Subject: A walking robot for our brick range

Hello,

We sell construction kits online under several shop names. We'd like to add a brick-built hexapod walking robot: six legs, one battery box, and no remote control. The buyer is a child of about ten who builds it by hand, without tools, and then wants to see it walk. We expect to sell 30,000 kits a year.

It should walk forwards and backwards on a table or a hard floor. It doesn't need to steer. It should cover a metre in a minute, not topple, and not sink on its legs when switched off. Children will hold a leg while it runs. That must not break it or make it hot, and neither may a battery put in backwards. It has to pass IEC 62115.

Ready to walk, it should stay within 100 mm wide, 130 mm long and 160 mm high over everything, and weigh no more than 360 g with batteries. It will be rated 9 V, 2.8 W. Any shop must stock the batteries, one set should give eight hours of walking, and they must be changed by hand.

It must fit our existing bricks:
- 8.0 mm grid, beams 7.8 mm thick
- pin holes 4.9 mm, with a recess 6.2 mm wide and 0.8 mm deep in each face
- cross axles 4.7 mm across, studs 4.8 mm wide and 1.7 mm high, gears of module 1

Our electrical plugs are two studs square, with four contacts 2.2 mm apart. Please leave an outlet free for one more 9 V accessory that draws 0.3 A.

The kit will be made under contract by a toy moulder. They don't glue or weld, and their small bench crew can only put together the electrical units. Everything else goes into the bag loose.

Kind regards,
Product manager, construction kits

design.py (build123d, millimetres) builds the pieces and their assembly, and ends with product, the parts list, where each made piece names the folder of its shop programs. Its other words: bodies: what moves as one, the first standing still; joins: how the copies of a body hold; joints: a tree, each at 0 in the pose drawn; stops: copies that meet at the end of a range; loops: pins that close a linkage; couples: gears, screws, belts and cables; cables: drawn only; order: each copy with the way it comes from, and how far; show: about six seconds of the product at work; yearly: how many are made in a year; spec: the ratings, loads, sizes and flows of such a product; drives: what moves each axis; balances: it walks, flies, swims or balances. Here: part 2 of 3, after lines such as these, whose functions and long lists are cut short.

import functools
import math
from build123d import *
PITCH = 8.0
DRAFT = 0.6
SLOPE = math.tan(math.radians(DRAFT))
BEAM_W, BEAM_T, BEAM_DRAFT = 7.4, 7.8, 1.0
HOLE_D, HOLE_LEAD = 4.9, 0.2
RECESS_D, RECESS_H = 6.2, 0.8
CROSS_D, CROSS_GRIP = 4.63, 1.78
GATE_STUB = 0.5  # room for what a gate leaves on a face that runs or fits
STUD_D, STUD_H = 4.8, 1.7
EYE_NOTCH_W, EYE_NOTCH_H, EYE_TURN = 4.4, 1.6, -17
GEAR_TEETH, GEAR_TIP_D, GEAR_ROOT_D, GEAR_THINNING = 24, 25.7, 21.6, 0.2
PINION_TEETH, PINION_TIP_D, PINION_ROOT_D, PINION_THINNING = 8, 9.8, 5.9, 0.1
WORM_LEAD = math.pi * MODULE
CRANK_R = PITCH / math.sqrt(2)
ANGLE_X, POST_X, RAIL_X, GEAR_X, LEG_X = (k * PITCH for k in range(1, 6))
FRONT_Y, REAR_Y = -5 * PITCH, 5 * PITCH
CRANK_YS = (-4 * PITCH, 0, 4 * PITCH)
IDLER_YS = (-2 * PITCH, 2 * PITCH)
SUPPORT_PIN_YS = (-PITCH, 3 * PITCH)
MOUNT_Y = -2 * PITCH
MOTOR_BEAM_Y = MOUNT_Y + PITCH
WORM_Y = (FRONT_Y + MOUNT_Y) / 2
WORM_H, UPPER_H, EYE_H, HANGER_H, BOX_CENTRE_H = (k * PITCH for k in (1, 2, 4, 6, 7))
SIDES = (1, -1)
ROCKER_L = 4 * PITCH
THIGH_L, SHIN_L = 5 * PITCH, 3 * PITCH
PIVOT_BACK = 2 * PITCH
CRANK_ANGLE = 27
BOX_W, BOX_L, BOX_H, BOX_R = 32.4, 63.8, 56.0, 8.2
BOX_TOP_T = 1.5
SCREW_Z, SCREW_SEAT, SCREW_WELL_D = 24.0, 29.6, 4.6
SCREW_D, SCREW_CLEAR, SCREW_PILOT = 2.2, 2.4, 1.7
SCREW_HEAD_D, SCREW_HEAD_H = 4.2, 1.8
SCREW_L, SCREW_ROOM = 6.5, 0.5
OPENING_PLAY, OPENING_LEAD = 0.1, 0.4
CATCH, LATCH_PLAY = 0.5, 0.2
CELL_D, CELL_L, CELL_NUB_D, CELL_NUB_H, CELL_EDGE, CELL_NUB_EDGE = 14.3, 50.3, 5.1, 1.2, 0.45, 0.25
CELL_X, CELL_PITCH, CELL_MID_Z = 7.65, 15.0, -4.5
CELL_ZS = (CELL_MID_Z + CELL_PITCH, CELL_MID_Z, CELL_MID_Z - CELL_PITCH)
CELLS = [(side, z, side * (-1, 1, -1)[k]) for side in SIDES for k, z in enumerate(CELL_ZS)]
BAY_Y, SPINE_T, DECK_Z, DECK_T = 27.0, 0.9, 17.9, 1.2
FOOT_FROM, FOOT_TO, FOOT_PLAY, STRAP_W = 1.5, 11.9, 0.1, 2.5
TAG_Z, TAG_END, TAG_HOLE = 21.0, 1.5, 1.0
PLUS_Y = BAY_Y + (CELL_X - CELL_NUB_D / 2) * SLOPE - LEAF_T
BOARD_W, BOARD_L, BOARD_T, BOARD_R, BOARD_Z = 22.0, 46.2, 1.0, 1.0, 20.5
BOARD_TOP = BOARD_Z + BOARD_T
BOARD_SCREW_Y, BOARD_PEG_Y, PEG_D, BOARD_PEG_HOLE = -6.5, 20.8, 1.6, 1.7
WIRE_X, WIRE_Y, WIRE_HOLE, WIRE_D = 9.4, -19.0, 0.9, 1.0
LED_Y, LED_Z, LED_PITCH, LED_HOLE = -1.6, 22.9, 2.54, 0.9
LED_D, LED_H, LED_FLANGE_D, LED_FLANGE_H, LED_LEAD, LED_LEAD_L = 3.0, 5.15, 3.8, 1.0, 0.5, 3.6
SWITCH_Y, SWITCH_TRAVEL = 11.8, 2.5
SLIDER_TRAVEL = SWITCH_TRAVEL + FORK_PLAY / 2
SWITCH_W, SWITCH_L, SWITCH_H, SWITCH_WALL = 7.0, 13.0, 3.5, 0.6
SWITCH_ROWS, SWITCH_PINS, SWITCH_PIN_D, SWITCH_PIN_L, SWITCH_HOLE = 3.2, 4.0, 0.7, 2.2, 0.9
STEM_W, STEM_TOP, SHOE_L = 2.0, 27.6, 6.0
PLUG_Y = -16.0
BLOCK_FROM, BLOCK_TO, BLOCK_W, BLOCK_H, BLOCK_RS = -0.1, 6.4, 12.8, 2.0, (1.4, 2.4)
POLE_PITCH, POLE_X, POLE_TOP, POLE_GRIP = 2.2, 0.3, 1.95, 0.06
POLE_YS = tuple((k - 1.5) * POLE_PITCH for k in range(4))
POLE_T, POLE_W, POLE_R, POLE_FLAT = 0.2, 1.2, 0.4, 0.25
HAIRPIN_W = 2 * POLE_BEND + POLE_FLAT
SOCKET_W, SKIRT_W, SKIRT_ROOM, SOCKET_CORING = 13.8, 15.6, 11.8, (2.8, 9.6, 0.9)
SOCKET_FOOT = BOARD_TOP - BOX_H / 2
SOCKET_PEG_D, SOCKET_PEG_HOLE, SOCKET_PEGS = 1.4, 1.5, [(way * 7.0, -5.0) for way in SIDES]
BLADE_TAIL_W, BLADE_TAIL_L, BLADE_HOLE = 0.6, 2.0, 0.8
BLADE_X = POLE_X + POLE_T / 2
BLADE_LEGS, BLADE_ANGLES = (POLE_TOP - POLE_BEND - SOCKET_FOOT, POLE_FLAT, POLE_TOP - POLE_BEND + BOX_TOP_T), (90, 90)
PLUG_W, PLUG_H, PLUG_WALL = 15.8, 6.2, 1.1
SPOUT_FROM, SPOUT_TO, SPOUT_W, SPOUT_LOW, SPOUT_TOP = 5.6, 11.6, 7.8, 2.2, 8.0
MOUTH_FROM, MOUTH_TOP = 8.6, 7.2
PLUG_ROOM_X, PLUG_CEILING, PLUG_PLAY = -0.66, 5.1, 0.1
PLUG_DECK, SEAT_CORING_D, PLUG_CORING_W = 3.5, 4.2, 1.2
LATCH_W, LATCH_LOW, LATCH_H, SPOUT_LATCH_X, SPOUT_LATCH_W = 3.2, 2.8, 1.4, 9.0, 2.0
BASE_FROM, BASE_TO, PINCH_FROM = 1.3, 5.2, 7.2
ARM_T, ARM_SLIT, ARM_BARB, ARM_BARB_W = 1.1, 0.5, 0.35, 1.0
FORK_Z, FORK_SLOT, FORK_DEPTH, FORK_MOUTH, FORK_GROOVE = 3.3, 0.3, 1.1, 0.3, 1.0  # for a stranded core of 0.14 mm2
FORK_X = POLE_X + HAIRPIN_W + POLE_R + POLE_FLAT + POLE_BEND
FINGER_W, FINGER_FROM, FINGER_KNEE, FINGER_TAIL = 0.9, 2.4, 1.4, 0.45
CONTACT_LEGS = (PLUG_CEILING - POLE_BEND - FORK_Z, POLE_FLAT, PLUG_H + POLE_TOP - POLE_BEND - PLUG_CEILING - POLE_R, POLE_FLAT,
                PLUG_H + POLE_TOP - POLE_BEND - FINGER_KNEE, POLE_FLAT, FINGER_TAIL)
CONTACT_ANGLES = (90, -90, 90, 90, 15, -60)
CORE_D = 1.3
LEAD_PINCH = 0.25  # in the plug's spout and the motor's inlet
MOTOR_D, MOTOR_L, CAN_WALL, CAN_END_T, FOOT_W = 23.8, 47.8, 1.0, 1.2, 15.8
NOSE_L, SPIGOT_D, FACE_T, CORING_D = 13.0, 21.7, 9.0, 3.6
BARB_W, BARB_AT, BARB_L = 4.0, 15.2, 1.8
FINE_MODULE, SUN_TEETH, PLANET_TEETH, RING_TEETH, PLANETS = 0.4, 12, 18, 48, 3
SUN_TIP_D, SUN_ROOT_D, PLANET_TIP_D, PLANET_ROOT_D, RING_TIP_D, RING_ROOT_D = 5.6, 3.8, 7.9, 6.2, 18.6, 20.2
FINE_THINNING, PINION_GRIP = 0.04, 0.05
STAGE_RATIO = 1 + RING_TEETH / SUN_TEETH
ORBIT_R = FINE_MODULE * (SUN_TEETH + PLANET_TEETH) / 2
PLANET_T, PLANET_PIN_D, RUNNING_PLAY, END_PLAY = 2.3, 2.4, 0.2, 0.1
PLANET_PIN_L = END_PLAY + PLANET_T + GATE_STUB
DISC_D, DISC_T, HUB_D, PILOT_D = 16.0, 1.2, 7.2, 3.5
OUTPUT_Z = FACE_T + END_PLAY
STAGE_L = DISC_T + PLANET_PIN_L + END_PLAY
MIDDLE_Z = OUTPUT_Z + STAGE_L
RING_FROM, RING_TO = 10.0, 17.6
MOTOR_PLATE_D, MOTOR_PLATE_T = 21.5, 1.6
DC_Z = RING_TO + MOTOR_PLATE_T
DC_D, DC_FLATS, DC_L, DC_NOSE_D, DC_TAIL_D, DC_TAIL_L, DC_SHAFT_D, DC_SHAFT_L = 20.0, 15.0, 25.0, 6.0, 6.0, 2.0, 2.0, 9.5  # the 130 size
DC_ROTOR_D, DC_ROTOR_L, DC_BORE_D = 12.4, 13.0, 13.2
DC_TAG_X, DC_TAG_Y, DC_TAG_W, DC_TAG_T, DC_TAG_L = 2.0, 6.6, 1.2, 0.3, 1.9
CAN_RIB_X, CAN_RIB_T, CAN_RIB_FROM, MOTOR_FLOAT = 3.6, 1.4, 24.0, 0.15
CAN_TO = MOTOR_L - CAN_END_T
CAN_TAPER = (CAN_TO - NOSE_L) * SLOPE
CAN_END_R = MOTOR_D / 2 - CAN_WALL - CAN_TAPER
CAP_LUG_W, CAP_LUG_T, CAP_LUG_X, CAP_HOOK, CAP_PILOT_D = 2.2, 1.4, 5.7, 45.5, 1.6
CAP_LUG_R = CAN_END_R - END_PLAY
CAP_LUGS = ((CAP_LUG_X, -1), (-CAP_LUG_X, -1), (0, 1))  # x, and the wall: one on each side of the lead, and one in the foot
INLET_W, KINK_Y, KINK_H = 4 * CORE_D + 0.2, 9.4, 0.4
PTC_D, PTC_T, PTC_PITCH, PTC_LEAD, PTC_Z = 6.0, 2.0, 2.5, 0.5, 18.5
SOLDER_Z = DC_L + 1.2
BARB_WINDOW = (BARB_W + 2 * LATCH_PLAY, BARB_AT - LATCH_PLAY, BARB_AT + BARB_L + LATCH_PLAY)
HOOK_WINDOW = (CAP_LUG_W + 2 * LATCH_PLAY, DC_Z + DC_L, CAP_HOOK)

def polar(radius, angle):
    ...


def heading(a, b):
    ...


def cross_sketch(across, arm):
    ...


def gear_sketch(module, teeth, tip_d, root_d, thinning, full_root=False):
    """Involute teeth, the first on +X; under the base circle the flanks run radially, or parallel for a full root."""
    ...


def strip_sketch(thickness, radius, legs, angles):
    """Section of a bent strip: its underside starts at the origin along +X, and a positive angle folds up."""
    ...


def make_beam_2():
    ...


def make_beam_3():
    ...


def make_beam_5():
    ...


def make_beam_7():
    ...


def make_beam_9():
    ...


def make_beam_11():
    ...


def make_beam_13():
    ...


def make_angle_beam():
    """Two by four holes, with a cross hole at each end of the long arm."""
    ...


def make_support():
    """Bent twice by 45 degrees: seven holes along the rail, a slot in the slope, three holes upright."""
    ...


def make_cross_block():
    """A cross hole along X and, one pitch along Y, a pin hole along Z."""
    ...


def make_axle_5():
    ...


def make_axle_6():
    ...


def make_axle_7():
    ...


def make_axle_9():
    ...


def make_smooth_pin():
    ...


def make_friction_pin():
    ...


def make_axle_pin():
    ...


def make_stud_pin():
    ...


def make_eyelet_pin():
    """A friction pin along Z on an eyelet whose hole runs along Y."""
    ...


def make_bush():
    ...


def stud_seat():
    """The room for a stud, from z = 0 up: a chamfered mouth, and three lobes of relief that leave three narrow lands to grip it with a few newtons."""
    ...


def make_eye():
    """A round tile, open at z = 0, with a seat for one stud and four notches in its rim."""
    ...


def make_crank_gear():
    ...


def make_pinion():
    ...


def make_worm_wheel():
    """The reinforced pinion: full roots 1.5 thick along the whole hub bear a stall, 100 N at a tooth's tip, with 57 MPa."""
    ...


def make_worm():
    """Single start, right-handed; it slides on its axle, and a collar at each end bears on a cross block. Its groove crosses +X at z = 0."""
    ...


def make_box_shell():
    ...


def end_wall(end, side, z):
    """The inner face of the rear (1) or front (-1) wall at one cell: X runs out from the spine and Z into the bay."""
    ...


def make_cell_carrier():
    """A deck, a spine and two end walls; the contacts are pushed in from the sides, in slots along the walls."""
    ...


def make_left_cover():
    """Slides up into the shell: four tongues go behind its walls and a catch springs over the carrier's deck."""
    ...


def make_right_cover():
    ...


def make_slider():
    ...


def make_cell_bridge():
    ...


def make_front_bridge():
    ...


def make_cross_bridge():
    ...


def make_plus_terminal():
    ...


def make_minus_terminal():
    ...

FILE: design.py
# Switch board

SWITCH_PIN_PLACES = [(way * SWITCH_ROWS / 2, k * SWITCH_PINS) for way in SIDES for k in (-1, 0, 1)]


def make_switch_board():
    holes = [
        (SCREW_CLEAR, [(0, BOARD_SCREW_Y)]),
        (BOARD_PEG_HOLE, [(0, BOARD_PEG_Y)]),
        (SOCKET_PEG_HOLE, [(x, PLUG_Y + y) for x, y in SOCKET_PEGS]),
        (WIRE_HOLE, [(way * WIRE_X, WIRE_Y) for way in SIDES]),
        (BLADE_HOLE, [(BLADE_X, PLUG_Y + y) for y in POLE_YS]),
        (LED_HOLE, [(way * LED_PITCH / 2, LED_Y) for way in SIDES]),
        (SWITCH_HOLE, [(x, SWITCH_Y + y) for x, y in SWITCH_PIN_PLACES]),
    ]
    with BuildPart() as board:
        with BuildSketch():
            RectangleRounded(BOARD_W, BOARD_L, BOARD_R)
            for diameter, places in holes:
                with Locations(*places):
                    Circle(diameter / 2, mode=Mode.SUBTRACT)
        extrude(amount=BOARD_T)
    return board.part


# Socket and plug

def socket_top():
    """What a plug is pressed on, from z = 0 up: two studs, and beside them the block that backs the four contacts."""
    with BuildPart() as top:
        with BuildSketch():
            with Locations(*((-PITCH / 2, way * PITCH / 2) for way in SIDES)):
                Circle(STUD_D / 2)
        extrude(amount=STUD_H)
        with BuildSketch() as block:
            with Locations((BLOCK_FROM, 0)):
                Rectangle(BLOCK_TO - BLOCK_FROM, BLOCK_W, align=(Align.MIN, Align.CENTER))
            fillet(block.vertices().group_by(Axis.X)[-1], BLOCK_RS[1])
            fillet(block.vertices().group_by(Axis.X)[0], BLOCK_RS[0])
        extrude(amount=BLOCK_H, taper=DRAFT)
    return top.part


def pole_slots():
    """A slot through the top grips each contact's hairpin, whose face lies sunk in a groove of the block."""
    with BuildPart() as slots:
        with Locations(*((POLE_X + HAIRPIN_W, y, 0) for y in POLE_YS)):
            Box(HAIRPIN_W, POLE_W - POLE_GRIP, 2 * BLOCK_H, align=(Align.MAX, Align.CENTER, Align.CENTER))
            Box(2 * HAIRPIN_W, POLE_W - POLE_GRIP, BLOCK_H, align=(Align.MAX, Align.CENTER, Align.MIN))
    return slots.part


def socket_room():
    length, width, top = SOCKET_CORING
    with BuildPart() as room:
        with BuildSketch(Plane.XY.offset(SOCKET_FOOT)):
            Rectangle(SKIRT_ROOM, SKIRT_ROOM)
        extrude(amount=-SOCKET_FOOT - BOX_TOP_T, taper=DRAFT)
        with BuildSketch(Plane.XY.offset(-BOX_TOP_T)):
            with Locations((PITCH / 2, 0)):
                RectangleRounded(length, width, 1)
        extrude(amount=BOX_TOP_T + top, taper=DRAFT)
    return room.part


def make_socket():
    """Stands on the board by two pegs and holds the blades true to its studs; its top fills an opening of the shell, and its shoulders lie under it."""
    top, room, slots = socket_top(), socket_room(), pole_slots()
    shoulder = -BOX_TOP_T - OPENING_PLAY
    with BuildPart() as socket:
        with BuildSketch(Plane.XY.offset(shoulder)):
            Rectangle(SOCKET_W, SOCKET_W)
        extrude(amount=-shoulder, taper=DRAFT)
        with BuildSketch(Plane.XY.offset(shoulder)):
            Rectangle(SKIRT_W, SOCKET_W)
        extrude(amount=SOCKET_FOOT - shoulder, taper=-DRAFT)
        with Locations(*((x, y, SOCKET_FOOT) for x, y in SOCKET_PEGS)):
            Cylinder(SOCKET_PEG_D / 2, BOARD_T, align=(Align.CENTER, Align.CENTER, Align.MAX))
        add(top)
        add([room, slots], mode=Mode.SUBTRACT)
    return socket.part


def make_socket_blade():
    """A hairpin that is pressed down into the socket until its shoulders stand on the board."""
    section = strip_sketch(POLE_T, POLE_R, BLADE_LEGS, BLADE_ANGLES)
    with BuildPart() as blade:
        extrude(Plane.XZ * section, POLE_W / 2, both=True)
        Box(BLADE_TAIL_L, BLADE_TAIL_W, POLE_T, align=(Align.MAX, Align.CENTER, Align.MIN))
    return blade.part


FORK = [(0, -FORK_SLOT / 2 - FORK_MOUTH), (FORK_MOUTH, -FORK_SLOT / 2), (FORK_DEPTH, -FORK_SLOT / 2), (FORK_DEPTH, FORK_SLOT / 2), (FORK_MOUTH, FORK_SLOT / 2), (0, FORK_SLOT / 2 + FORK_MOUTH)]


def make_plug_contact():
    """One strip: a fork that cuts through a core's insulation, a hairpin in the roof for a plug stacked on top, and a finger that presses the socket's blade by 0.3 with 0.8 N."""
    section = strip_sketch(POLE_T, POLE_R, CONTACT_LEGS, CONTACT_ANGLES)
    with BuildPart() as contact:
        extrude(Plane.XZ * section, POLE_W / 2, both=True)
        with BuildSketch():
            Polygon(*FORK, align=None)
        extrude(amount=POLE_T, mode=Mode.SUBTRACT)
        with Locations(*((FINGER_FROM - FORK_Z, way * (FINGER_W + POLE_W) / 2, 0) for way in SIDES)):
            Box(PITCH, POLE_W, PITCH, align=(Align.MAX, Align.CENTER, Align.MIN), mode=Mode.SUBTRACT)
    return contact.part


def plug_room():
    """The cap from below: a room for the contacts, the lead's way with its flared mouth, a notch for the spout of a plug beneath, and two stud seats."""
    half, channel, seat = PLUG_W / 2 - PLUG_WALL, SPOUT_W - 2 * PLUG_WALL, stud_seat()
    with BuildPart() as room:
        with BuildSketch():
            with Locations((PLUG_ROOM_X, 0)):
                Rectangle(half - PLUG_ROOM_X, 2 * half, align=(Align.MIN, Align.CENTER))
            Rectangle(SPOUT_TO + 1, channel, align=(Align.MIN, Align.CENTER))
            with Locations(*((-PITCH / 2, way * PITCH / 2) for way in SIDES)):
                Circle(SEAT_CORING_D / 2)
            with Locations(((PLUG_ROOM_X - PLUG_W / 2) / 2, 0)):
                Rectangle(half + PLUG_ROOM_X - PLUG_WALL, PLUG_CORING_W)
        extrude(amount=PLUG_CEILING, taper=DRAFT)
        with BuildSketch(Plane.XZ):
            with BuildLine():
                Polyline((SPOUT_TO, MOUTH_TOP), (SPOUT_TO, PLUG_CEILING), (MOUTH_FROM, PLUG_CEILING))
                TangentArc((MOUTH_FROM, PLUG_CEILING), (SPOUT_TO, MOUTH_TOP), tangent=(1, 0))
            make_face()
        extrude(amount=channel / 2 - PLUG_PLAY, both=True)
        Box(SPOUT_TO, SPOUT_W + 2 * PLUG_PLAY, SPOUT_LOW, align=(Align.MIN, Align.CENTER, Align.MIN))
        with BuildSketch(Plane.XZ):  # lead-in for the hairpins
            Polygon((POLE_X + HAIRPIN_W, PLUG_CEILING), (POLE_X + HAIRPIN_W + POLE_R, PLUG_CEILING), (POLE_X + HAIRPIN_W, PLUG_CEILING + POLE_R), align=None)
        extrude(amount=POLE_YS[-1] + (POLE_W - POLE_GRIP) / 2, both=True)
        with Locations(*((-PITCH / 2, way * PITCH / 2) for way in SIDES)):
            add(seat)
    return room.part


def make_plug_cap():
    """Its top repeats the socket, so that a second plug stacks on it."""
    top, room, slots = socket_top(), plug_room(), pole_slots()
    with BuildPart() as cap:
        with BuildSketch():
            Rectangle(PLUG_W, PLUG_W)
        extrude(amount=PLUG_H, taper=DRAFT)
        with BuildSketch(Plane.XY.offset(SPOUT_LOW)):
            with Locations((SPOUT_FROM, 0)):
                Rectangle(SPOUT_TO - SPOUT_FROM, SPOUT_W, align=(Align.MIN, Align.CENTER))
        extrude(amount=SPOUT_TOP - SPOUT_LOW, taper=DRAFT)
        add(Pos(Z=PLUG_H) * top)
        add([room, Pos(Z=PLUG_H) * slots], mode=Mode.SUBTRACT)
        for x, width, outside, depth in ((PITCH / 2, LATCH_W, PLUG_W, 2), (-PITCH / 2, LATCH_W, PLUG_W, 2.4), (SPOUT_LATCH_X, SPOUT_LATCH_W, SPOUT_W, 2)):
            with Locations(*((x, way * outside / 2, LATCH_LOW + LATCH_H / 2) for way in SIDES)):
                Box(width, 2 * depth, LATCH_H, mode=Mode.SUBTRACT)
    return cap.part


def make_plug_base():
    """Presses the cores into the forks and pinches the lead in the spout. Each barb stands on an arm of its own, which gives 0.25 at 2.3 % strain."""
    side, spout = (width / 2 - PLUG_WALL - PLUG_PLAY for width in (PLUG_W, SPOUT_W))
    root, wall, finger = PLUG_ROOM_X + 2 * PLUG_PLAY, side - ARM_T - ARM_SLIT, spout - ARM_T - ARM_SLIT
    tip, spout_tip = (PITCH + LATCH_W) / 2 - PLUG_PLAY, SPOUT_LATCH_X + SPOUT_LATCH_W / 2 - PLUG_PLAY
    with BuildPart() as base:
        with BuildSketch(Plane.XY.offset(SPOUT_LOW)):
            Polygon((BASE_FROM, 0), (SPOUT_TO, 0), (SPOUT_TO, spout), (spout_tip + ARM_SLIT, spout), (spout_tip + ARM_SLIT, finger), (BASE_TO, finger), (BASE_TO, spout - ARM_T),
                    (spout_tip, spout - ARM_T), (spout_tip, spout), (BASE_TO, spout), (BASE_TO, wall), (BASE_FROM, wall), align=None)
            mirror(about=Plane.XZ)
        extrude(amount=PLUG_CEILING - CORE_D + LEAD_PINCH - SPOUT_LOW)
        with Locations((PINCH_FROM, 0, PLUG_DECK)):
            Box(PLUG_W, PLUG_W, PLUG_H, align=(Align.MAX, Align.CENTER, Align.MIN), mode=Mode.SUBTRACT)
        with Locations((FORK_X - POLE_T / 2, 0, FORK_Z - PLUG_PLAY)):
            Box(FORK_GROOVE, PLUG_W, PLUG_H, align=(Align.CENTER, Align.CENTER, Align.MIN), mode=Mode.SUBTRACT)
        # Two side walls stop on the cap's ceiling, and each turns back into an arm
        with BuildSketch(Plane.XY.offset(SPOUT_LOW)):
            Polygon((root, wall - ARM_T), (BASE_TO, wall - ARM_T), (BASE_TO, wall), (root + ARM_T, wall), (root + ARM_T, side - ARM_T), (tip, side - ARM_T), (tip, side), (root, side), align=None)
            mirror(about=Plane.XZ)
        extrude(amount=PLUG_CEILING - SPOUT_LOW)
        for x, y in ((tip, side), (spout_tip, spout)):
            with BuildSketch(Plane.YZ.offset(x)):
                Polygon((y, LATCH_LOW), (y + ARM_BARB, LATCH_LOW), (y + ARM_BARB, LATCH_LOW + 0.2), (y, LATCH_LOW + ARM_T), align=None)
                mirror(about=Plane.YZ)
            extrude(amount=-ARM_BARB_W)
    return base.part


# Gear motor

def sun_sketch():
    return gear_sketch(FINE_MODULE, SUN_TEETH, SUN_TIP_D, SUN_ROOT_D, FINE_THINNING)


def make_motor_nose():
    """Mounting face, output bearing and the ring gear of both stages."""
    ring = gear_sketch(FINE_MODULE, RING_TEETH, RING_ROOT_D, RING_TIP_D, -FINE_THINNING)
    with BuildPart() as nose:
        with BuildSketch(Plane.XZ):
            bearing = (HUB_D + RUNNING_PLAY) / 2
            Polygon((bearing - FACE_T * SLOPE, 0), (MOTOR_D / 2 - NOSE_L * SLOPE, 0), (MOTOR_D / 2, NOSE_L), (SPIGOT_D / 2, NOSE_L),
                    (SPIGOT_D / 2 - (RING_TO - NOSE_L) * SLOPE, RING_TO), (DISC_D / 2 + 0.8, RING_TO), (DISC_D / 2 + 0.4, FACE_T), (bearing, FACE_T), align=None)
        revolve(axis=Axis.Z)
        extrude(Pos(Z=RING_FROM) * ring, RING_TO - RING_FROM, mode=Mode.SUBTRACT)
        with PolarLocations(PITCH, 4):
            Cylinder(HOLE_D / 2, 2 * BEAM_T, mode=Mode.SUBTRACT)
            Cylinder(RECESS_D / 2, 2 * RECESS_H, mode=Mode.SUBTRACT)
        with PolarLocations(PITCH, 4, start_angle=45):
            Cylinder(CORING_D / 2, 2 * BEAM_T, mode=Mode.SUBTRACT)
        with BuildSketch(Plane.XY.offset(BEAM_T - RECESS_H)):
            with PolarLocations(MOTOR_D / 2, 4):
                SlotCenterToCenter(MOTOR_D - 2 * PITCH, RECESS_D)
        extrude(amount=RECESS_H + 0.3, mode=Mode.SUBTRACT)
        with BuildSketch(Plane.XZ):
            Polygon((SPIGOT_D / 2 - 0.4, BARB_AT), (SPIGOT_D / 2 + CATCH, BARB_AT), (SPIGOT_D / 2 + CATCH, BARB_AT + 0.4), (SPIGOT_D / 2 - 0.4, BARB_AT + BARB_L), align=None)
            mirror(about=Plane.YZ)
        extrude(amount=BARB_W / 2, both=True)
    return nose.part


def can_sketch(wall):
    with BuildSketch() as section:
        Circle(MOTOR_D / 2 - wall)
        Rectangle(FOOT_W - 2 * wall, MOTOR_D / 2 - wall + 0.05, align=(Align.CENTER, Align.MIN))
    return section.sketch


def make_motor_can():
    """A sleeve that snaps over the nose and holds the motor by a flat; its tail stays open for soldering, with a notch in the rim for the lead."""
    outside, inside = can_sketch(0), can_sketch(CAN_WALL)
    with BuildPart() as room:
        extrude(Pos(Z=NOSE_L) * inside, CAN_TO - NOSE_L, taper=DRAFT)
        with BuildSketch(Plane.XY.offset(CAN_TO)):
            with Locations(*((way * CAN_RIB_X, -DC_FLATS / 2) for way in SIDES)):
                Rectangle(CAN_RIB_T, PITCH, align=(Align.CENTER, Align.MAX))
        extrude(amount=CAN_RIB_FROM - CAN_TO, taper=DRAFT, mode=Mode.SUBTRACT)
    with BuildPart() as can:
        extrude(Pos(Z=NOSE_L) * outside, CAN_TO - NOSE_L, taper=DRAFT)
        add(room.part, mode=Mode.SUBTRACT)
        width, low, high = BARB_WINDOW
        with Locations((0, 0, low)):
            Box(2 * MOTOR_D, width, high - low, align=(Align.CENTER, Align.CENTER, Align.MIN), mode=Mode.SUBTRACT)
        width, low, high = HOOK_WINDOW
        with Locations(*((x, way * MOTOR_D / 2, low) for x, way in CAP_LUGS)):
            Box(width, MOTOR_D, high - low, align=(Align.CENTER, Align.CENTER, Align.MIN), mode=Mode.SUBTRACT)
        with Locations((0, -MOTOR_D / 2, CAN_TO)):
            Box(INLET_W, PITCH, 2 * (CORE_D - LEAD_PINCH), mode=Mode.SUBTRACT)
    return can.part


def make_motor_cap():
    """Snaps into the can and holds the motor's tail. It pinches the lead in the notch, kinks it over a rib, and walls off the ends of the two outer cores.
    A hook on each side of the notch holds it down on the lead."""
    outline, reach, lug = can_sketch(CAN_TAPER), DC_Z + DC_L + MOTOR_FLOAT, CAP_LUG_R
    with BuildPart() as hooks:
        with BuildSketch(Plane.XZ):
            Polygon((lug - CAP_LUG_T, reach), (lug, reach), (lug + CATCH, CAP_HOOK - 0.2), (lug + CATCH, CAP_HOOK), (lug, CAP_HOOK), (lug, CAN_TO), (lug - CAP_LUG_T, CAN_TO), align=None)
        revolve(axis=Axis.Z)
        with BuildSketch():
            with Locations(*((x, way * MOTOR_D / 2) for x, way in CAP_LUGS)):
                Rectangle(CAP_LUG_W, MOTOR_D)
        extrude(amount=MOTOR_L, mode=Mode.INTERSECT)
    with BuildPart() as cap:
        extrude(Pos(Z=CAN_TO) * outline, CAN_END_T, taper=DRAFT)
        with BuildSketch(Plane.XY.offset(CAN_TO)):
            Circle(DC_TAIL_D / 2 + CAN_WALL)
            Circle(DC_TAIL_D / 2 + 0.05, mode=Mode.SUBTRACT)
            with Locations(*((way * (INLET_W + CORE_D * 2 + 0.2) / 4, -DC_FLATS / 2) for way in SIDES)):
                Rectangle(CORE_D, CAN_WALL, align=(Align.CENTER, Align.MAX))
        extrude(amount=reach - CAN_TO)
        with Locations((0, -KINK_Y, CAN_TO)):
            Box(INLET_W, CAN_WALL, 2 * KINK_H)
        with Locations((0, 0, CAN_TO)):
            with PolarLocations(CAN_END_R - END_PLAY - CAP_PILOT_D / 2, 2, start_angle=45, angular_range=180):
                Cone(CAP_PILOT_D / 3, CAP_PILOT_D / 2, CAN_WALL, align=(Align.CENTER, Align.CENTER, Align.MAX))
        add(hooks.part)
    return cap.part


def make_motor_plate():
    """A flat on its rim keeps the gate off the can."""
    with BuildPart() as plate:
        with BuildSketch():
            Circle(MOTOR_PLATE_D / 2)
            with Locations((-GATE_STUB, 0)):
                Rectangle(MOTOR_PLATE_D, 2 * MOTOR_PLATE_D, mode=Mode.INTERSECT)
            Circle(DC_NOSE_D / 2 + 0.05, mode=Mode.SUBTRACT)
        extrude(amount=MOTOR_PLATE_T)
    return plate.part


def planet_disc():
    with BuildPart() as disc:
        with BuildSketch():
            Circle(DISC_D / 2)
        extrude(amount=DISC_T)
        with BuildSketch(Plane.XY.offset(DISC_T)):
            with PolarLocations(ORBIT_R, PLANETS):
                Circle(PLANET_PIN_D / 2)
        extrude(amount=PLANET_PIN_L)
    return disc.part


def make_output_carrier():
    """Its hub runs in the nose and takes the worm's axle."""
    with BuildPart() as carrier:
        add(planet_disc())
        with BuildSketch():
            Circle(HUB_D / 2)
        extrude(amount=-OUTPUT_Z, taper=DRAFT)
        extrude(Pos(Z=-OUTPUT_Z) * cross_sketch(CROSS_D, CROSS_GRIP), PITCH, mode=Mode.SUBTRACT)
        with Locations((0, 0, DISC_T)):
            Hole((PILOT_D + RUNNING_PLAY) / 2, DISC_T + 0.2)
    return carrier.part


def make_middle_carrier():
    """Carries the first stage's planets and the second stage's sun; its pilot runs in the output carrier, and the motor's shaft passes through it."""
    with BuildPart() as carrier:
        add(planet_disc())
        extrude(Rot(Z=180 / SUN_TEETH) * sun_sketch(), -PLANET_PIN_L)
        with BuildSketch():
            Circle(PILOT_D / 2)
        extrude(amount=-STAGE_L)
        Cylinder((DC_SHAFT_D + RUNNING_PLAY) / 2, 3 * STAGE_L, mode=Mode.SUBTRACT)
    return carrier.part


def make_planet():
    with BuildPart() as planet:
        extrude(gear_sketch(FINE_MODULE, PLANET_TEETH, PLANET_TIP_D, PLANET_ROOT_D, FINE_THINNING), PLANET_T)
        Cylinder((PLANET_PIN_D + RUNNING_PLAY) / 2, 3 * PLANET_T, mode=Mode.SUBTRACT)
    return planet.part


def make_motor_pinion():
    """Pressed on with its gated end toward the motor, where it stands back from the bush."""
    with BuildPart() as pinion:
        extrude(sun_sketch(), PLANET_T)
        Cylinder((DC_SHAFT_D - PINION_GRIP) / 2, 3 * PLANET_T, mode=Mode.SUBTRACT)
    return pinion.part


# Bought parts

def make_motor_stator():
    with BuildPart() as stator:
        with BuildSketch():
            Circle(DC_D / 2)
            Rectangle(DC_D, DC_FLATS, mode=Mode.INTERSECT)
        extrude(amount=DC_L)
        Cylinder(DC_NOSE_D / 2, 2 * MOTOR_PLATE_T)
        with Locations((0, 0, DC_L)):
            Cylinder(DC_TAIL_D / 2, 2 * DC_TAIL_L)
        with Locations(*((way * DC_TAG_X, DC_TAG_Y, DC_L) for way in SIDES)):
            Box(DC_TAG_W, DC_TAG_T, 2 * DC_TAG_L)
        with Locations((0, 0, DC_L / 2)):
            Cylinder(DC_BORE_D / 2, DC_L - 3, mode=Mode.SUBTRACT)
            Cylinder(DC_SHAFT_D / 2 + 0.02, 2 * DC_L, mode=Mode.SUBTRACT)
    return stator.part


def make_motor_rotor():
    with BuildPart() as rotor:
        with BuildSketch(Plane.XZ):
            front, back, shaft = 3.5, 3.5 + DC_ROTOR_L, DC_SHAFT_D / 2
            Polygon((0, -DC_SHAFT_L), (shaft, -DC_SHAFT_L), (shaft, 1.6), (2 * shaft, 1.6), (2 * shaft, front), (DC_ROTOR_D / 2, front), (DC_ROTOR_D / 2, back),
                    (2 * shaft, back), (2 * shaft, DC_L - 1.6), (shaft, DC_L - 1.6), (shaft, DC_L + DC_TAIL_L), (0, DC_L + DC_TAIL_L), align=None)
        revolve(axis=Axis.Z)
    return rotor.part


def make_motor_protector():
    """A disc that lies on the motor's lower flat; its legs are bent round the motor's end, one to a tag and one to a core of the lead."""
    middle, tag = (DC_FLATS + PTC_T) / 2, DC_TAG_Y + DC_TAG_T / 2
    with BuildPart() as protector:
        with Locations((DC_TAG_X + PTC_PITCH / 2, middle, PTC_Z)):
            Cylinder(PTC_D / 2, PTC_T, rotation=(90, 0, 0))
        with Locations((DC_TAG_X, middle + PTC_LEAD / 2, SOLDER_Z), (DC_TAG_X + PTC_PITCH, middle + PTC_LEAD / 2, SOLDER_Z)):
            Box(PTC_LEAD, PTC_LEAD, SOLDER_Z - PTC_Z, align=(Align.CENTER, Align.MAX, Align.MAX))
            Box(PTC_LEAD, middle + PTC_LEAD / 2 - tag, PTC_LEAD, align=(Align.CENTER, Align.MAX, Align.CENTER))
    return protector.part


def make_switch_case():
    with BuildPart() as case:
        Box(SWITCH_W, SWITCH_L, SWITCH_H, align=(Align.CENTER, Align.CENTER, Align.MIN))
        with Locations((0, 0, SWITCH_H / 2)):
            Box(SWITCH_W - 2 * SWITCH_WALL, SHOE_L + 2 * SWITCH_TRAVEL + 0.4, SWITCH_H - 2 * SWITCH_WALL, mode=Mode.SUBTRACT)
        with Locations((0, 0, SWITCH_H)):
            Box(STEM_W + 0.2, STEM_W + 2 * SWITCH_TRAVEL + 0.4, SWITCH_H, mode=Mode.SUBTRACT)
        with Locations(*SWITCH_PIN_PLACES):
            Cylinder(SWITCH_PIN_D / 2, SWITCH_PIN_L, align=(Align.CENTER, Align.CENTER, Align.MAX))
    return case.part


def make_switch_stem():
    with BuildPart() as stem:
        with Locations((0, 0, SWITCH_H / 2)):
            Box(SWITCH_W - 2 * SWITCH_WALL - 0.1, SHOE_L, SWITCH_H - 2 * SWITCH_WALL - 0.04)
            Box(STEM_W, STEM_W, STEM_TOP - BOARD_TOP - SWITCH_H / 2, align=(Align.CENTER, Align.CENTER, Align.MIN))
    return stem.part


def make_lamp():
    with BuildPart() as lamp:
        Cylinder(LED_D / 2, LED_H, align=(Align.CENTER, Align.CENTER, Align.MIN))
        fillet(lamp.edges().sort_by(Axis.Z)[-1], LED_D / 2 - 0.05)
        Cylinder(LED_FLANGE_D / 2, LED_FLANGE_H, align=(Align.CENTER, Align.CENTER, Align.MIN))
        with GridLocations(LED_PITCH, 0, 2, 1):
            Box(LED_LEAD, LED_LEAD, LED_LEAD_L, align=(Align.CENTER, Align.CENTER, Align.MAX))
    return lamp.part


def make_cell():
    with BuildPart() as cell:
        Cylinder(CELL_D / 2, CELL_L - CELL_NUB_H, align=(Align.CENTER, Align.CENTER, Align.MIN))
        chamfer(cell.edges().filter_by(GeomType.CIRCLE), CELL_EDGE)
        Cylinder(CELL_NUB_D / 2, CELL_L, align=(Align.CENTER, Align.CENTER, Align.MIN))
        chamfer(cell.edges().sort_by(Axis.Z)[-1], CELL_NUB_EDGE)
    return cell.part


def make_screw():
    with BuildPart() as screw:
        with BuildSketch(Plane.XZ):
            Polygon((0, -SCREW_L), (0.2, -SCREW_L), (SCREW_D / 2, 0.8 * SCREW_D - SCREW_L), (SCREW_D / 2, 0), (SCREW_HEAD_D / 2, 0), (SCREW_HEAD_D / 2, 0.6 * SCREW_HEAD_H),
                    (SCREW_HEAD_D / 3, SCREW_HEAD_H), (0, SCREW_HEAD_H), align=None)
        revolve(axis=Axis.Z)
        extrude(Pos(Z=SCREW_HEAD_H) * cross_sketch(SCREW_D, 0.5), -SCREW_HEAD_H / 2, mode=Mode.SUBTRACT)
    return screw.part



def linkage(crank_y, angle):
    """Crank pin, rocker pivot and top pin of one leg, each as (y, h)."""
    pin = (crank_y + polar(CRANK_R, angle)[0], polar(CRANK_R, angle)[1])
    pivot = (crank_y + PIVOT_BACK, UPPER_H)
    span = math.dist(pin, pivot)
    lift = math.degrees(math.acos((THIGH_L**2 + span**2 - ROCKER_L**2) / (2 * THIGH_L * span)))
    reach = polar(THIGH_L, heading(pin, pivot) + lift)
    return pin, pivot, (pin[0] + reach[0], pin[1] + reach[1])


# Two tripods: each side's middle crank stands opposite its end cranks, and the sides opposite each other.
LEGS = [(side, y, *linkage(y, CRANK_ANGLE + 180 * ((k == 1) == (side > 0)))) for side in SIDES for k, y in enumerate(CRANK_YS)]
AXLE_Z = BEAM_W / 2 - min(pin[1] + (pin[1] - top[1]) * SHIN_L / THIGH_L for _, _, pin, _, top in LEGS)
GEAR_ANGLE = CRANK_ANGLE - 45
IDLER_RATIO = -GEAR_TEETH / PINION_TEETH
IDLER_ANGLE = 180 / PINION_TEETH + IDLER_RATIO * GEAR_ANGLE
WORM_ANGLE = 90 - PINION_TEETH * (90 - GEAR_ANGLE) + 360 * (WORM_Y - CRANK_YS[0]) / WORM_LEAD
MIDDLE_ANGLE = STAGE_RATIO * WORM_ANGLE
MOTOR_Y = MOTOR_BEAM_Y + PITCH - BEAM_T / 2


def across(x, y, h, angle=0, way=1):
    """A piece whose Z runs across the robot (toward way) and whose X is turned up from the rear by angle."""
    return Pos(x, y, AXLE_Z + h) * Rot(X=angle) * Plane.YZ.location * Rot(X=90 - 90 * way)


def lengthwise(x, y, h, angle=0, way=1):
    """A piece whose Z runs along the robot, rearward if way is 1."""
    return Pos(x, y, AXLE_Z + h) * Rot(Y=angle) * Rot(X=-90 * way)


def in_motor(z, angle=0):
    return lengthwise(0, MOTOR_Y + z, WORM_H, angle)


def planet_places(z, carrier_angle):
    orbits = [carrier_angle + k * 360 / PLANETS for k in range(PLANETS)]
    return [in_motor(z + DISC_T + END_PLAY, at) * Pos(X=ORBIT_R) * Rot(Z=-at * RING_TEETH / PLANET_TEETH) for at in orbits]


BOX = Pos(0, 0, AXLE_Z + BOX_CENTRE_H)
PLUG = BOX * Pos(0, PLUG_Y, BOX_H / 2)
SWITCH = BOX * Pos(0, SWITCH_Y, BOARD_TOP)
PLANET_PLACES = [*planet_places(OUTPUT_Z, WORM_ANGLE), *planet_places(MIDDLE_Z, MIDDLE_ANGLE)]
FRAME_PINS = [(FRONT_Y, UPPER_H), *((y, UPPER_H) for y in SUPPORT_PIN_YS), (REAR_Y, UPPER_H), (REAR_Y, 0)]
LINK_HS = (EYE_H, EYE_H + PITCH)
HALF = PITCH / 2

if __name__ == "__main__":
    beam_2, beam_3, beam_5, beam_9, beam_11, beam_13 = make_beam_2(), make_beam_3(), make_beam_5(), make_beam_9(), make_beam_11(), make_beam_13()
    angle_beam, support, cross_block, bush = make_angle_beam(), make_support(), make_cross_block(), make_bush()
    smooth_pin, friction_pin, axle_pin, stud_pin, eyelet_pin = make_smooth_pin(), make_friction_pin(), make_axle_pin(), make_stud_pin(), make_eyelet_pin()

    crank_gear, pinion, planet, eye = make_crank_gear(), make_pinion(), make_planet(), make_eye()
    cell, cell_bridge, front_bridge = make_cell(), make_cell_bridge(), make_front_bridge()
    socket_blade, plug_contact, screw = make_socket_blade(), make_plug_contact(), make_screw()
    assembly = Compound(children=[
        *[across(side * RAIL_X, FRONT_Y, 0) * beam_11 for side in SIDES],  # Lower rail
        *[across(side * RAIL_X, FRONT_Y, UPPER_H) * beam_13 for side in SIDES],  # Upper rail
        *[across(side * POST_X, FRONT_Y, 0, 90) * beam_3 for side in SIDES],  # Front post
        *[across(side * POST_X, REAR_Y, 0, 90) * beam_5 for side in SIDES],  # Rear post
        *[across(side * POST_X, FRONT_Y + EYE_H - UPPER_H, UPPER_H) * support for side in SIDES],  # Support
        *[across(side * ANGLE_X, FRONT_Y, 0) * angle_beam for side in SIDES],  # Angle beam
        *[Pos(x, y, AXLE_Z) * Rot(X=90) * cross_block for x, y in ((0, FRONT_Y), (0, MOUNT_Y), (POST_X, MOUNT_Y), (-POST_X, MOUNT_Y))],  # Cross block
        across(0, FRONT_Y, 0) * make_axle_7(),  # Tie axle-1
        across(0, MOUNT_Y, 0) * make_axle_5(),  # Mount axle-1
        lengthwise(-RAIL_X, MOTOR_BEAM_Y, WORM_H) * make_beam_7(),  # Motor beam-1
        *[lengthwise(side * ANGLE_X, REAR_Y + PITCH, EYE_H, -90) * beam_2 for side in SIDES],  # Box link
        *[across(side * (POST_X + HALF), y, h) * Rot(Z=90) * friction_pin for side in SIDES for y, h in FRAME_PINS],  # Friction pin
        *[lengthwise(side * POST_X, MOUNT_Y + HALF, WORM_H) * friction_pin for side in SIDES],  # Friction pin
        *[lengthwise(side * ANGLE_X, MOTOR_BEAM_Y + HALF, WORM_H) * friction_pin for side in SIDES],  # Friction pin
        *[lengthwise(side * ANGLE_X, REAR_Y + HALF, h) * friction_pin for side in SIDES for h in LINK_HS],  # Friction pin
        *[across(side * (ANGLE_X + HALF), y, EYE_H, 90, side) * eyelet_pin for side in SIDES for y in (FRONT_Y, REAR_Y)],  # Eyelet pin
        *[across(side * (ANGLE_X + HALF), FRONT_Y, HANGER_H, 0, -side) * axle_pin for side in SIDES],  # Hanger pin
        *[lengthwise(side * ANGLE_X, FRONT_Y - HALF, EYE_H) * stud_pin for side in SIDES],  # Stud pin
        *[lengthwise(side * ANGLE_X, FRONT_Y - HALF, EYE_H, EYE_TURN, -1) * eye for side in SIDES],  # Eye
        across(0, CRANK_YS[0], 0, GEAR_ANGLE) * make_axle_9(),  # Crank axle-1
        across(0, CRANK_YS[0], 0, GEAR_ANGLE) * make_worm_wheel(),  # Worm wheel-1
        *[across(side * POST_X, CRANK_YS[0], 0, GEAR_ANGLE) * bush for side in SIDES],  # Bush
        *[across(side * GEAR_X, y, 0, GEAR_ANGLE, -side) * crank_gear for side, y, *_ in LEGS],  # Crank gear
        *[across(side * GEAR_X, y, 0, IDLER_ANGLE, side) * pinion for side in SIDES for y in IDLER_YS],  # Idler
        *[across(side * (RAIL_X + HALF), y, 0, GEAR_ANGLE, -side) * axle_pin for side in SIDES for y in CRANK_YS[1:]],  # Axle pin
        *[across(side * (RAIL_X + HALF), y, 0, IDLER_ANGLE, -side) * axle_pin for side in SIDES for y in IDLER_YS],  # Axle pin
        *[across(side * GEAR_X, *pivot, heading(pivot, top)) * beam_5 for side, _, _, pivot, top in LEGS],  # Rocker
        *[across(side * LEG_X, *top, heading(top, pin)) * beam_9 for side, _, pin, _, top in LEGS],  # Leg
        *[across(side * (GEAR_X + HALF), *pin, 90) * smooth_pin for side, _, pin, _, _ in LEGS],  # Smooth pin
        *[across(side * (RAIL_X + HALF), *pivot, 90) * smooth_pin for side, _, _, pivot, _ in LEGS],  # Smooth pin
        *[across(side * (GEAR_X + HALF), *top, 90) * smooth_pin for side, _, _, _, top in LEGS],  # Smooth pin
        lengthwise(0, WORM_Y, WORM_H, WORM_ANGLE) * make_worm(),  # Worm-1
        lengthwise(0, FRONT_Y + 2.5 * PITCH, WORM_H, WORM_ANGLE, -1) * make_axle_6(),  # Worm axle-1
        in_motor(0) * make_motor_nose(),  # Motor nose-1
        in_motor(0) * make_motor_can(),  # Motor can-1
        in_motor(0) * make_motor_cap(),  # Motor cap-1
        in_motor(RING_TO) * make_motor_plate(),  # Motor plate-1
        in_motor(OUTPUT_Z, WORM_ANGLE) * make_output_carrier(),  # Output carrier-1
        in_motor(MIDDLE_Z, MIDDLE_ANGLE) * make_middle_carrier(),  # Middle carrier-1
        *[place * planet for place in PLANET_PLACES],  # Planet
        in_motor(MIDDLE_Z + DISC_T + END_PLAY, STAGE_RATIO * MIDDLE_ANGLE + 180 / SUN_TEETH) * make_motor_pinion(),  # Motor pinion-1
        in_motor(DC_Z) * make_motor_stator(),  # Motor stator-1
        in_motor(DC_Z) * make_motor_rotor(),  # Motor rotor-1
        in_motor(DC_Z) * make_motor_protector(),  # Motor protector-1
        BOX * make_box_shell(),  # Box shell-1
        BOX * make_cell_carrier(),  # Cell carrier-1
        BOX * make_left_cover(),  # Left cover-1
        BOX * make_right_cover(),  # Right cover-1
        *[BOX * Pos(0, way * SCREW_SEAT, SCREW_Z) * Rot(X=-90 * way) * screw for way in SIDES],  # Box screw
        *[BOX * Pos(side * CELL_X, way * (PLUS_Y - CELL_L), z) * Rot(X=-90 * way) * cell for side, z, way in CELLS],  # Cell
        *[BOX * end_wall(1, side, z) * cell_bridge for side, z in zip(SIDES, CELL_ZS)],  # Cell bridge
        *[BOX * end_wall(-1, side, z) * front_bridge for side, z in zip(SIDES, CELL_ZS[1:])],  # Front bridge
        BOX * end_wall(1, 1, CELL_ZS[2]) * make_cross_bridge(),  # Cross bridge-1
        BOX * end_wall(-1, 1, CELL_ZS[0]) * make_plus_terminal(),  # Plus terminal-1
        BOX * end_wall(-1, -1, CELL_ZS[0]) * make_minus_terminal(),  # Minus terminal-1
        BOX * Pos(Z=BOARD_Z) * make_switch_board(),  # Switch board-1
        BOX * Pos(0, BOARD_SCREW_Y, BOARD_TOP) * screw,  # Board screw-1
        BOX * Pos(0, LED_Y, LED_Z) * make_lamp(),  # Lamp-1
        SWITCH * make_switch_case(),  # Switch case-1
        SWITCH * make_switch_stem(),  # Switch stem-1
        BOX * Pos(Y=SWITCH_Y) * make_slider(),  # Slider-1
        PLUG * make_socket(),  # Socket-1
        *[PLUG * Pos(POLE_X, y, SOCKET_FOOT) * Rot(Z=180) * Rot(Y=-90) * socket_blade for y in POLE_YS],  # Socket blade
        PLUG * make_plug_cap(),  # Plug cap-1
        PLUG * make_plug_base(),  # Plug base-1
        *[PLUG * Pos(FORK_X, y, FORK_Z) * Rot(Y=-90) * plug_contact for y in POLE_YS],  # Plug contact
    ])

# The flat four-core lead: x, y, h of its middle line, and the way its width lies there.
LEAD_H = BOX_CENTRE_H + BOX_H / 2 + PLUG_CEILING - (CORE_D - LEAD_PINCH) / 2
INLET_Z = CAN_TO - (CORE_D - LEAD_PINCH) / 2
LEAD = [
    ((19, -16, 90.5), (0, 1, 0)), ((22, -14.5, 98), (-0.3, 1, 0)), ((25.5, -10, 107.5), (-0.6, 0.8, 0.2)), ((29, -4, 110.5), (-0.6, 0.8, 0.2)),
    ((33, 5.5, 108), (-0.6, 0.8, 0.2)), ((34, 14, 99), (-0.6, 0.8, 0.2)), ((29, 16.5, 90.5), (-0.4, 0.7, 0.5)), ((20, 17, 87.5), (0, 0.4, 1)),
    ((12, 17.5, 87), (0, 0.1, 1)), ((6, 22, 87), (0, 0, 1)), ((3.5, 30, 87), (0, 0, 1)), ((3.5, 38.5, 84.5), (0, 0.4, 1)),
    ((5, 47.5, 78.5), (0, 0.6, 0.8)), ((8, 58.5, 69), (0, 0.7, 0.7)), ((10, 67, 57), (-0.5, 0.8, 0.3)), ((9, 67, 45), (-0.9, 0.4, 0)),
    ((5, 63.5, 33), (-1, 0, 0)), ((1.5, 56, 27), (-1, 0, 0)), ((0, 48, 26.5), (-1, 0, 0)),
]
FORWARD, REARWARD, UP, DOWN = [0, -1, 0], [0, 1, 0], [0, 0, 1], [0, 0, -1]


def spot(x, y, h):
    return [x, y, AXLE_Z + h]


def core(number):
    """One core, from its fork in the plug to the motor. The outer two end at the walls of the motor's cap; the inner two run slack round the motor's tail, to a tag and to the protector."""
    offset, fork_h = (number - 1.5) * CORE_D, BOX_CENTRE_H + BOX_H / 2 + PLUG_DECK + CORE_D / 2
    inlet = Vector(0, MOTOR_Y + INLET_Z, WORM_H + MOTOR_D / 2 + 1)
    line = [Vector(SPOUT_TO, PLUG_Y, LEAD_H), *(Vector(point) for point, _ in LEAD), inlet]
    points = [*((spot(x, PLUG_Y + POLE_YS[number], fork_h), [1, 0, 0]) for x in (FORK_X - FORK_GROOVE, FORK_X - POLE_T)),
              *((spot(x, PLUG_Y + offset, LEAD_H), [1, 0, 0]) for x in (PINCH_FROM, SPOUT_TO + 1))]
    for before, here, after, (_, width) in zip(line, line[1:], line[2:], LEAD):
        way = ((after - here).normalized() + (here - before).normalized()).normalized()
        flat = (Vector(width) - way * way.dot(Vector(width))).normalized()
        points.append((spot(*(here + flat * offset)), list(way)))
    x, y, side = -offset, MOTOR_Y + DC_Z + SOLDER_Z, -math.copysign(1, offset)
    points += [(spot(x, inlet.Y, inlet.Z), DOWN), (spot(x, MOTOR_Y + CAN_TO - KINK_H - CORE_D / 2, WORM_H + DC_FLATS / 2 + CAN_WALL), DOWN)]
    if number in (1, 2):
        end = (DC_TAG_X + PTC_PITCH, DOWN) if side > 0 else (-DC_TAG_X, [1, 0, -1])
        points += [(spot(x, y, WORM_H + DC_FLATS / 2), DOWN), (spot(side * 3.6, y, WORM_H + 3.4), [side, 0, -1]), (spot(side * 5, y, WORM_H), DOWN),
                   (spot(end[0], y, WORM_H - DC_TAG_Y), end[1])]
    return {"d": CORE_D, "finish": "black rubber", "through": [["frame", *point] for point in points]}


def supply_wire(side, finish):
    """From a cell terminal's tag over the deck into the board."""
    tag_x, tag_y = side * (FOOT_TO - STRAP_W / 2), -BAY_Y
    points = [(spot(tag_x, tag_y, BOX_CENTRE_H + TAG_Z), [-0.2 * side, 0.6, 1]), (spot(side * (WIRE_X + 0.4), WIRE_Y - 3.6, BOX_CENTRE_H + BOARD_TOP + 3.2), [-0.15 * side, 1, 0]),
              (spot(side * WIRE_X, WIRE_Y, BOX_CENTRE_H + BOARD_TOP), [0, 0.2, -1])]
    return {"d": WIRE_D, "finish": finish, "through": [["frame", *point] for point in points]}


def copies(name, *numbers):
    return [f"{name}-{number}" for number in numbers]


def put(names, way=None, travel=12, **more):
    return {"put": [names] if isinstance(names, str) else names, **({"from": way, "travel": travel} if way else {}), **more}


def made(folder, material, finish, **more):
    return {"folder": folder, "material": material, "finish": finish, **more}


def hinge(name, on, moves, at, axis):
    return {"name": name, "type": "hinge", "on": on, "moves": moves, "at": list(at), "axis": axis}


WHITE, BLACK, ORANGE = "#f4f1ea plastic", "#151517 plastic", "#f4692a plastic"
LIGHT_GREY, COVER_GREY, DARK_GREY = "#d2d4d9 plastic", "#a4a7b0 plastic", "#585c62 plastic"
ABS, ACETAL, NYLON, STRIP, BRONZE = "ABS", "acetal (POM)", "PA6", "spring steel", "phosphor bronze"
DC_MOTOR = "brushed DC motor, 130 size, 9 V, 10000 rpm, 0.85 A at stall, with suppression capacitor"
PROTECTOR = "PTC resettable fuse, radial disc, 30 V, holds 0.3 A at 20 C, trips on 0.38 A at 60 C and on 0.27 A at 80 C"
SLIDE_SWITCH = "slide switch DPDT on-off-on with detents, 1 A 30 V"
X_AXIS = [1, 0, 0]
SIDE_NAMES = ("left", "right")
LEG_NAMES = [f"{side} {station}" for side in SIDE_NAMES for station in ("front", "middle", "rear")]
IDLER_NAMES = [f"{side} {station} idler" for side in SIDE_NAMES for station in ("front", "rear")]
CRANKS = ["crank shaft" if name.endswith("front") else f"{name} crank" for name in LEG_NAMES]
LEFT_CONTACTS, RIGHT_CONTACTS = ["Cell bridge-1", "Front bridge-1", "Cross bridge-1", "Plus terminal-1"], ["Cell bridge-2", "Front bridge-2", "Minus terminal-1"]
STUB_PINS = {2: 1, 3: 2, 5: 3, 6: 4}  # crank gear: its axle pin

# A smooth pin turns in both of its holes and the worm slides on its axle; each counts with one body
bodies = {
    "frame": [],
    "crank shaft": ["Crank axle-1", "Worm wheel-1", *copies("Bush", 1, 2), *copies("Crank gear", 1, 4), *copies("Smooth pin", 1, 4)],
    **{CRANKS[n - 1]: [f"Crank gear-{n}", f"Axle pin-{pin}", f"Smooth pin-{n}"] for n, pin in STUB_PINS.items()},
    **{name: [f"Idler-{n}", f"Axle pin-{n + 4}"] for n, name in enumerate(IDLER_NAMES, 1)},
    **{f"{name} rocker": [f"Rocker-{n}", f"Smooth pin-{n + 12}"] for n, name in enumerate(LEG_NAMES, 1)},
    **{f"{name} leg": [f"Leg-{n}"] for n, name in enumerate(LEG_NAMES, 1)},
    "worm shaft": ["Worm-1", "Worm axle-1", "Output carrier-1"],
    "middle carrier": ["Middle carrier-1"],
    **{f"planet {n}": [f"Planet-{n}"] for n in range(1, 2 * PLANETS + 1)},
    "rotor": ["Motor rotor-1", "Motor pinion-1"],
    "switch": ["Slider-1", "Switch stem-1"],
}

joints = [
    hinge("crank shaft", "frame", "crank shaft", spot(0, CRANK_YS[0], 0), X_AXIS),
    *(hinge(CRANKS[n - 1], "frame", CRANKS[n - 1], spot(LEGS[n - 1][0] * RAIL_X, LEGS[n - 1][1], 0), X_AXIS) for n in STUB_PINS),
    *(hinge(name, "frame", name, spot(side * RAIL_X, y, 0), X_AXIS) for name, (side, y) in zip(IDLER_NAMES, ((side, y) for side in SIDES for y in IDLER_YS))),
    *(hinge(f"{name} rocker", "frame", f"{name} rocker", spot(side * GEAR_X, *pivot), X_AXIS) for name, (side, _, _, pivot, _) in zip(LEG_NAMES, LEGS)),
    *(hinge(f"{name} leg", crank, f"{name} leg", spot(side * LEG_X, *pin), X_AXIS) for name, crank, (side, _, pin, _, _) in zip(LEG_NAMES, CRANKS, LEGS)),
    hinge("worm shaft", "frame", "worm shaft", spot(0, WORM_Y, WORM_H), REARWARD),
    hinge("middle carrier", "worm shaft", "middle carrier", in_motor(OUTPUT_Z + DISC_T / 2).position, REARWARD),
    *(hinge(f"planet {n}", "worm shaft" if n <= PLANETS else "middle carrier", f"planet {n}", (place * Pos(Z=PLANET_T / 2)).position, REARWARD)
      for n, place in enumerate(PLANET_PLACES, 1)),
    hinge("rotor", "frame", "rotor", in_motor(DC_Z).position, REARWARD),
    {"name": "switch", "type": "slide", "on": "frame", "moves": "switch", "at": list(SWITCH.position), "axis": FORWARD,
     "range": [-SLIDER_TRAVEL, SLIDER_TRAVEL], "holds_by": ["Switch stem-1", "Switch case-1"]},
]

PLANET_RATIO = -RING_TEETH / PLANET_TEETH
couples = [
    {"follows": "crank shaft", "drive": "worm shaft", "ratio": 1 / PINION_TEETH, "between": ["Worm wheel-1", "Worm-1"]},
    *({"follows": f"planet {n}", "drive": "worm shaft", "ratio": PLANET_RATIO, "between": [f"Planet-{n}", "Motor nose-1"]} for n in (1, 2, 3)),
    {"follows": "middle carrier", "drive": "planet 1", "ratio": -PLANET_TEETH / SUN_TEETH, "between": ["Middle carrier-1", "Planet-1"]},
    *({"follows": f"planet {n}", "drive": "worm shaft", "ratio": STAGE_RATIO * PLANET_RATIO, "between": [f"Planet-{n}", "Motor nose-1"]} for n in (4, 5, 6)),
    {"follows": "rotor", "drive": "planet 4", "ratio": STAGE_RATIO / PLANET_RATIO, "between": ["Motor pinion-1", "Planet-4"]},
]
for k, idler in enumerate(IDLER_NAMES):
    gear = k + 1 + k // 2
    couples += [{"follows": idler, "drive": CRANKS[gear - 1], "ratio": IDLER_RATIO, "between": [f"Idler-{k + 1}", f"Crank gear-{gear}"]},
                {"follows": CRANKS[gear], "drive": idler, "ratio": 1 / IDLER_RATIO, "between": [f"Crank gear-{gear + 1}", f"Idler-{k + 1}"]}]

# Cross holes, pins and stud seats grip as the building system's do, whose moulds are tuned to 0.02; a cell contact's teeth bite 0.2 into its slots.
joins = [
    *([piece, "Tie axle-1", "press"] for piece in ("Cross block-1", *copies("Angle beam", 1, 2))), *([block, "Mount axle-1", "press"] for block in copies("Cross block", 2, 3, 4)),
    *([piece, "Crank axle-1", "press"] for piece in ("Worm wheel-1", *copies("Bush", 1, 2), *copies("Crank gear", 1, 4))),
    *([f"Crank gear-{n}", f"Axle pin-{pin}", "press"] for n, pin in STUB_PINS.items()),
    *([f"Idler-{n}", f"Axle pin-{n + 4}", "press"] for n in range(1, 5)),
    ["Worm axle-1", "Output carrier-1", "press"], ["Motor pinion-1", "Motor rotor-1", "press"], ["Motor can-1", "Motor nose-1", "snap"],
    ["Motor cap-1", "Motor can-1", "snap"], ["Motor protector-1", "Motor stator-1", "solder"],
    *([contact, "Cell carrier-1", "press"] for contact in (*LEFT_CONTACTS, *RIGHT_CONTACTS)),
    *([blade, "Socket-1", "press"] for blade in copies("Socket blade", 1, 2, 3, 4)),
    *([part, "Switch board-1", "solder"] for part in ("Switch case-1", "Lamp-1", *copies("Socket blade", 1, 2, 3, 4))),
    ["Left cover-1", "Cell carrier-1", "snap"], ["Right cover-1", "Cell carrier-1", "snap"],
    *([contact, "Plug cap-1", "press"] for contact in copies("Plug contact", 1, 2, 3, 4)),
    ["Plug base-1", "Plug cap-1", "snap"], ["Plug cap-1", "Socket-1", "press"],
]
# Each top pin also snaps into its leg; as it closes a loop, that stands under loops and not here
for n in range(1, len(LEGS) + 1):
    joins += [[f"Smooth pin-{n}", f"Crank gear-{n}", "snap"], [f"Smooth pin-{n + 6}", f"Upper rail-{(n + 2) // 3}", "snap"], [f"Smooth pin-{n + 12}", f"Rocker-{n}", "snap"],
              [f"Smooth pin-{n}", f"Leg-{n}", "snap"], [f"Smooth pin-{n + 6}", f"Rocker-{n}", "snap"]]
for n in (1, 2):
    lower, upper, front, rear, bent, link = (f"{name}-{n}" for name in ("Lower rail", "Upper rail", "Front post", "Rear post", "Support", "Box link"))
    pinned = {5 * n - 4: (upper, front), 5 * n - 3: (upper, bent), 5 * n - 2: (upper, bent), 5 * n - 1: (upper, rear), 5 * n: (lower, rear),
              10 + n: (f"Cross block-{n + 2}", "Motor beam-1"), 12 + n: ("Motor beam-1", "Motor nose-1"),
              13 + 2 * n: (f"Eyelet pin-{2 * n}", link), 14 + 2 * n: ("Box shell-1", link)}
    joins += [[f"Friction pin-{pin}", piece, "snap"] for pin, pieces in pinned.items() for piece in pieces]
    joins += [[f"Eyelet pin-{2 * n - 1}", bent, "snap"], [f"Eyelet pin-{2 * n}", rear, "snap"], [f"Hanger pin-{n}", bent, "press"], [f"Hanger pin-{n}", "Box shell-1", "snap"],
              [f"Stud pin-{n}", f"Eyelet pin-{2 * n - 1}", "snap"], [f"Eye-{n}", f"Stud pin-{n}", "press"], [f"Angle beam-{n}", "Mount axle-1", "press"]]
    joins += [[pin, lower, "snap"] for pin in copies("Axle pin", 2 * n - 1, 2 * n, 2 * n + 3, 2 * n + 4)]

CELL_SWING, CELL_PIVOTS = 20, {-1: (13.2, -20.0), 1: (9.0, -19.0)}  # by the way that its plus points


def cell_step(number, side, way):
    """A cell's front end goes under the shell's front lip, and its rear end swings in."""
    x, y = CELL_PIVOTS[way]
    out = polar(CELL_L + 10, 90 - side * CELL_SWING)
    return {"put": [f"Cell-{number}"], "turn": {"at": spot(side * x, y, BOX_CENTRE_H), "axis": UP, "angle": -side * CELL_SWING}, "path": [[*out, 0]]}


def side_frame(n, side):
    outside, inside = [side, 0, 0], [-side, 0, 0]
    return {"group": f"{SIDE_NAMES[n - 1]} frame", "steps": [
        put(f"Upper rail-{n}"), put(copies("Friction pin", *range(5 * n - 4, 5 * n)), inside),
        put([f"Front post-{n}", f"Support-{n}", f"Rear post-{n}"], inside), put(f"Friction pin-{5 * n}", outside), put(f"Lower rail-{n}", outside),
        put([*copies("Eyelet pin", 2 * n - 1, 2 * n), f"Hanger pin-{n}"], inside)]}


def leg_steps(n, side):
    outside, legs = [side, 0, 0], range(3 * n - 2, 3 * n + 1)
    return [put(copies("Axle pin", 2 * n - 1, 2 * n, 2 * n + 3, 2 * n + 4), outside), put(copies("Crank gear", *legs), outside), put(copies("Idler", 2 * n - 1, 2 * n), outside),
            put(copies("Smooth pin", *legs, *(k + 6 for k in legs)), outside), put(copies("Rocker", *legs), outside),
            put(copies("Smooth pin", *(k + 12 for k in legs)), outside), put(copies("Leg", *legs), outside)]


LEFT, RIGHT = [1, 0, 0], [-1, 0, 0]
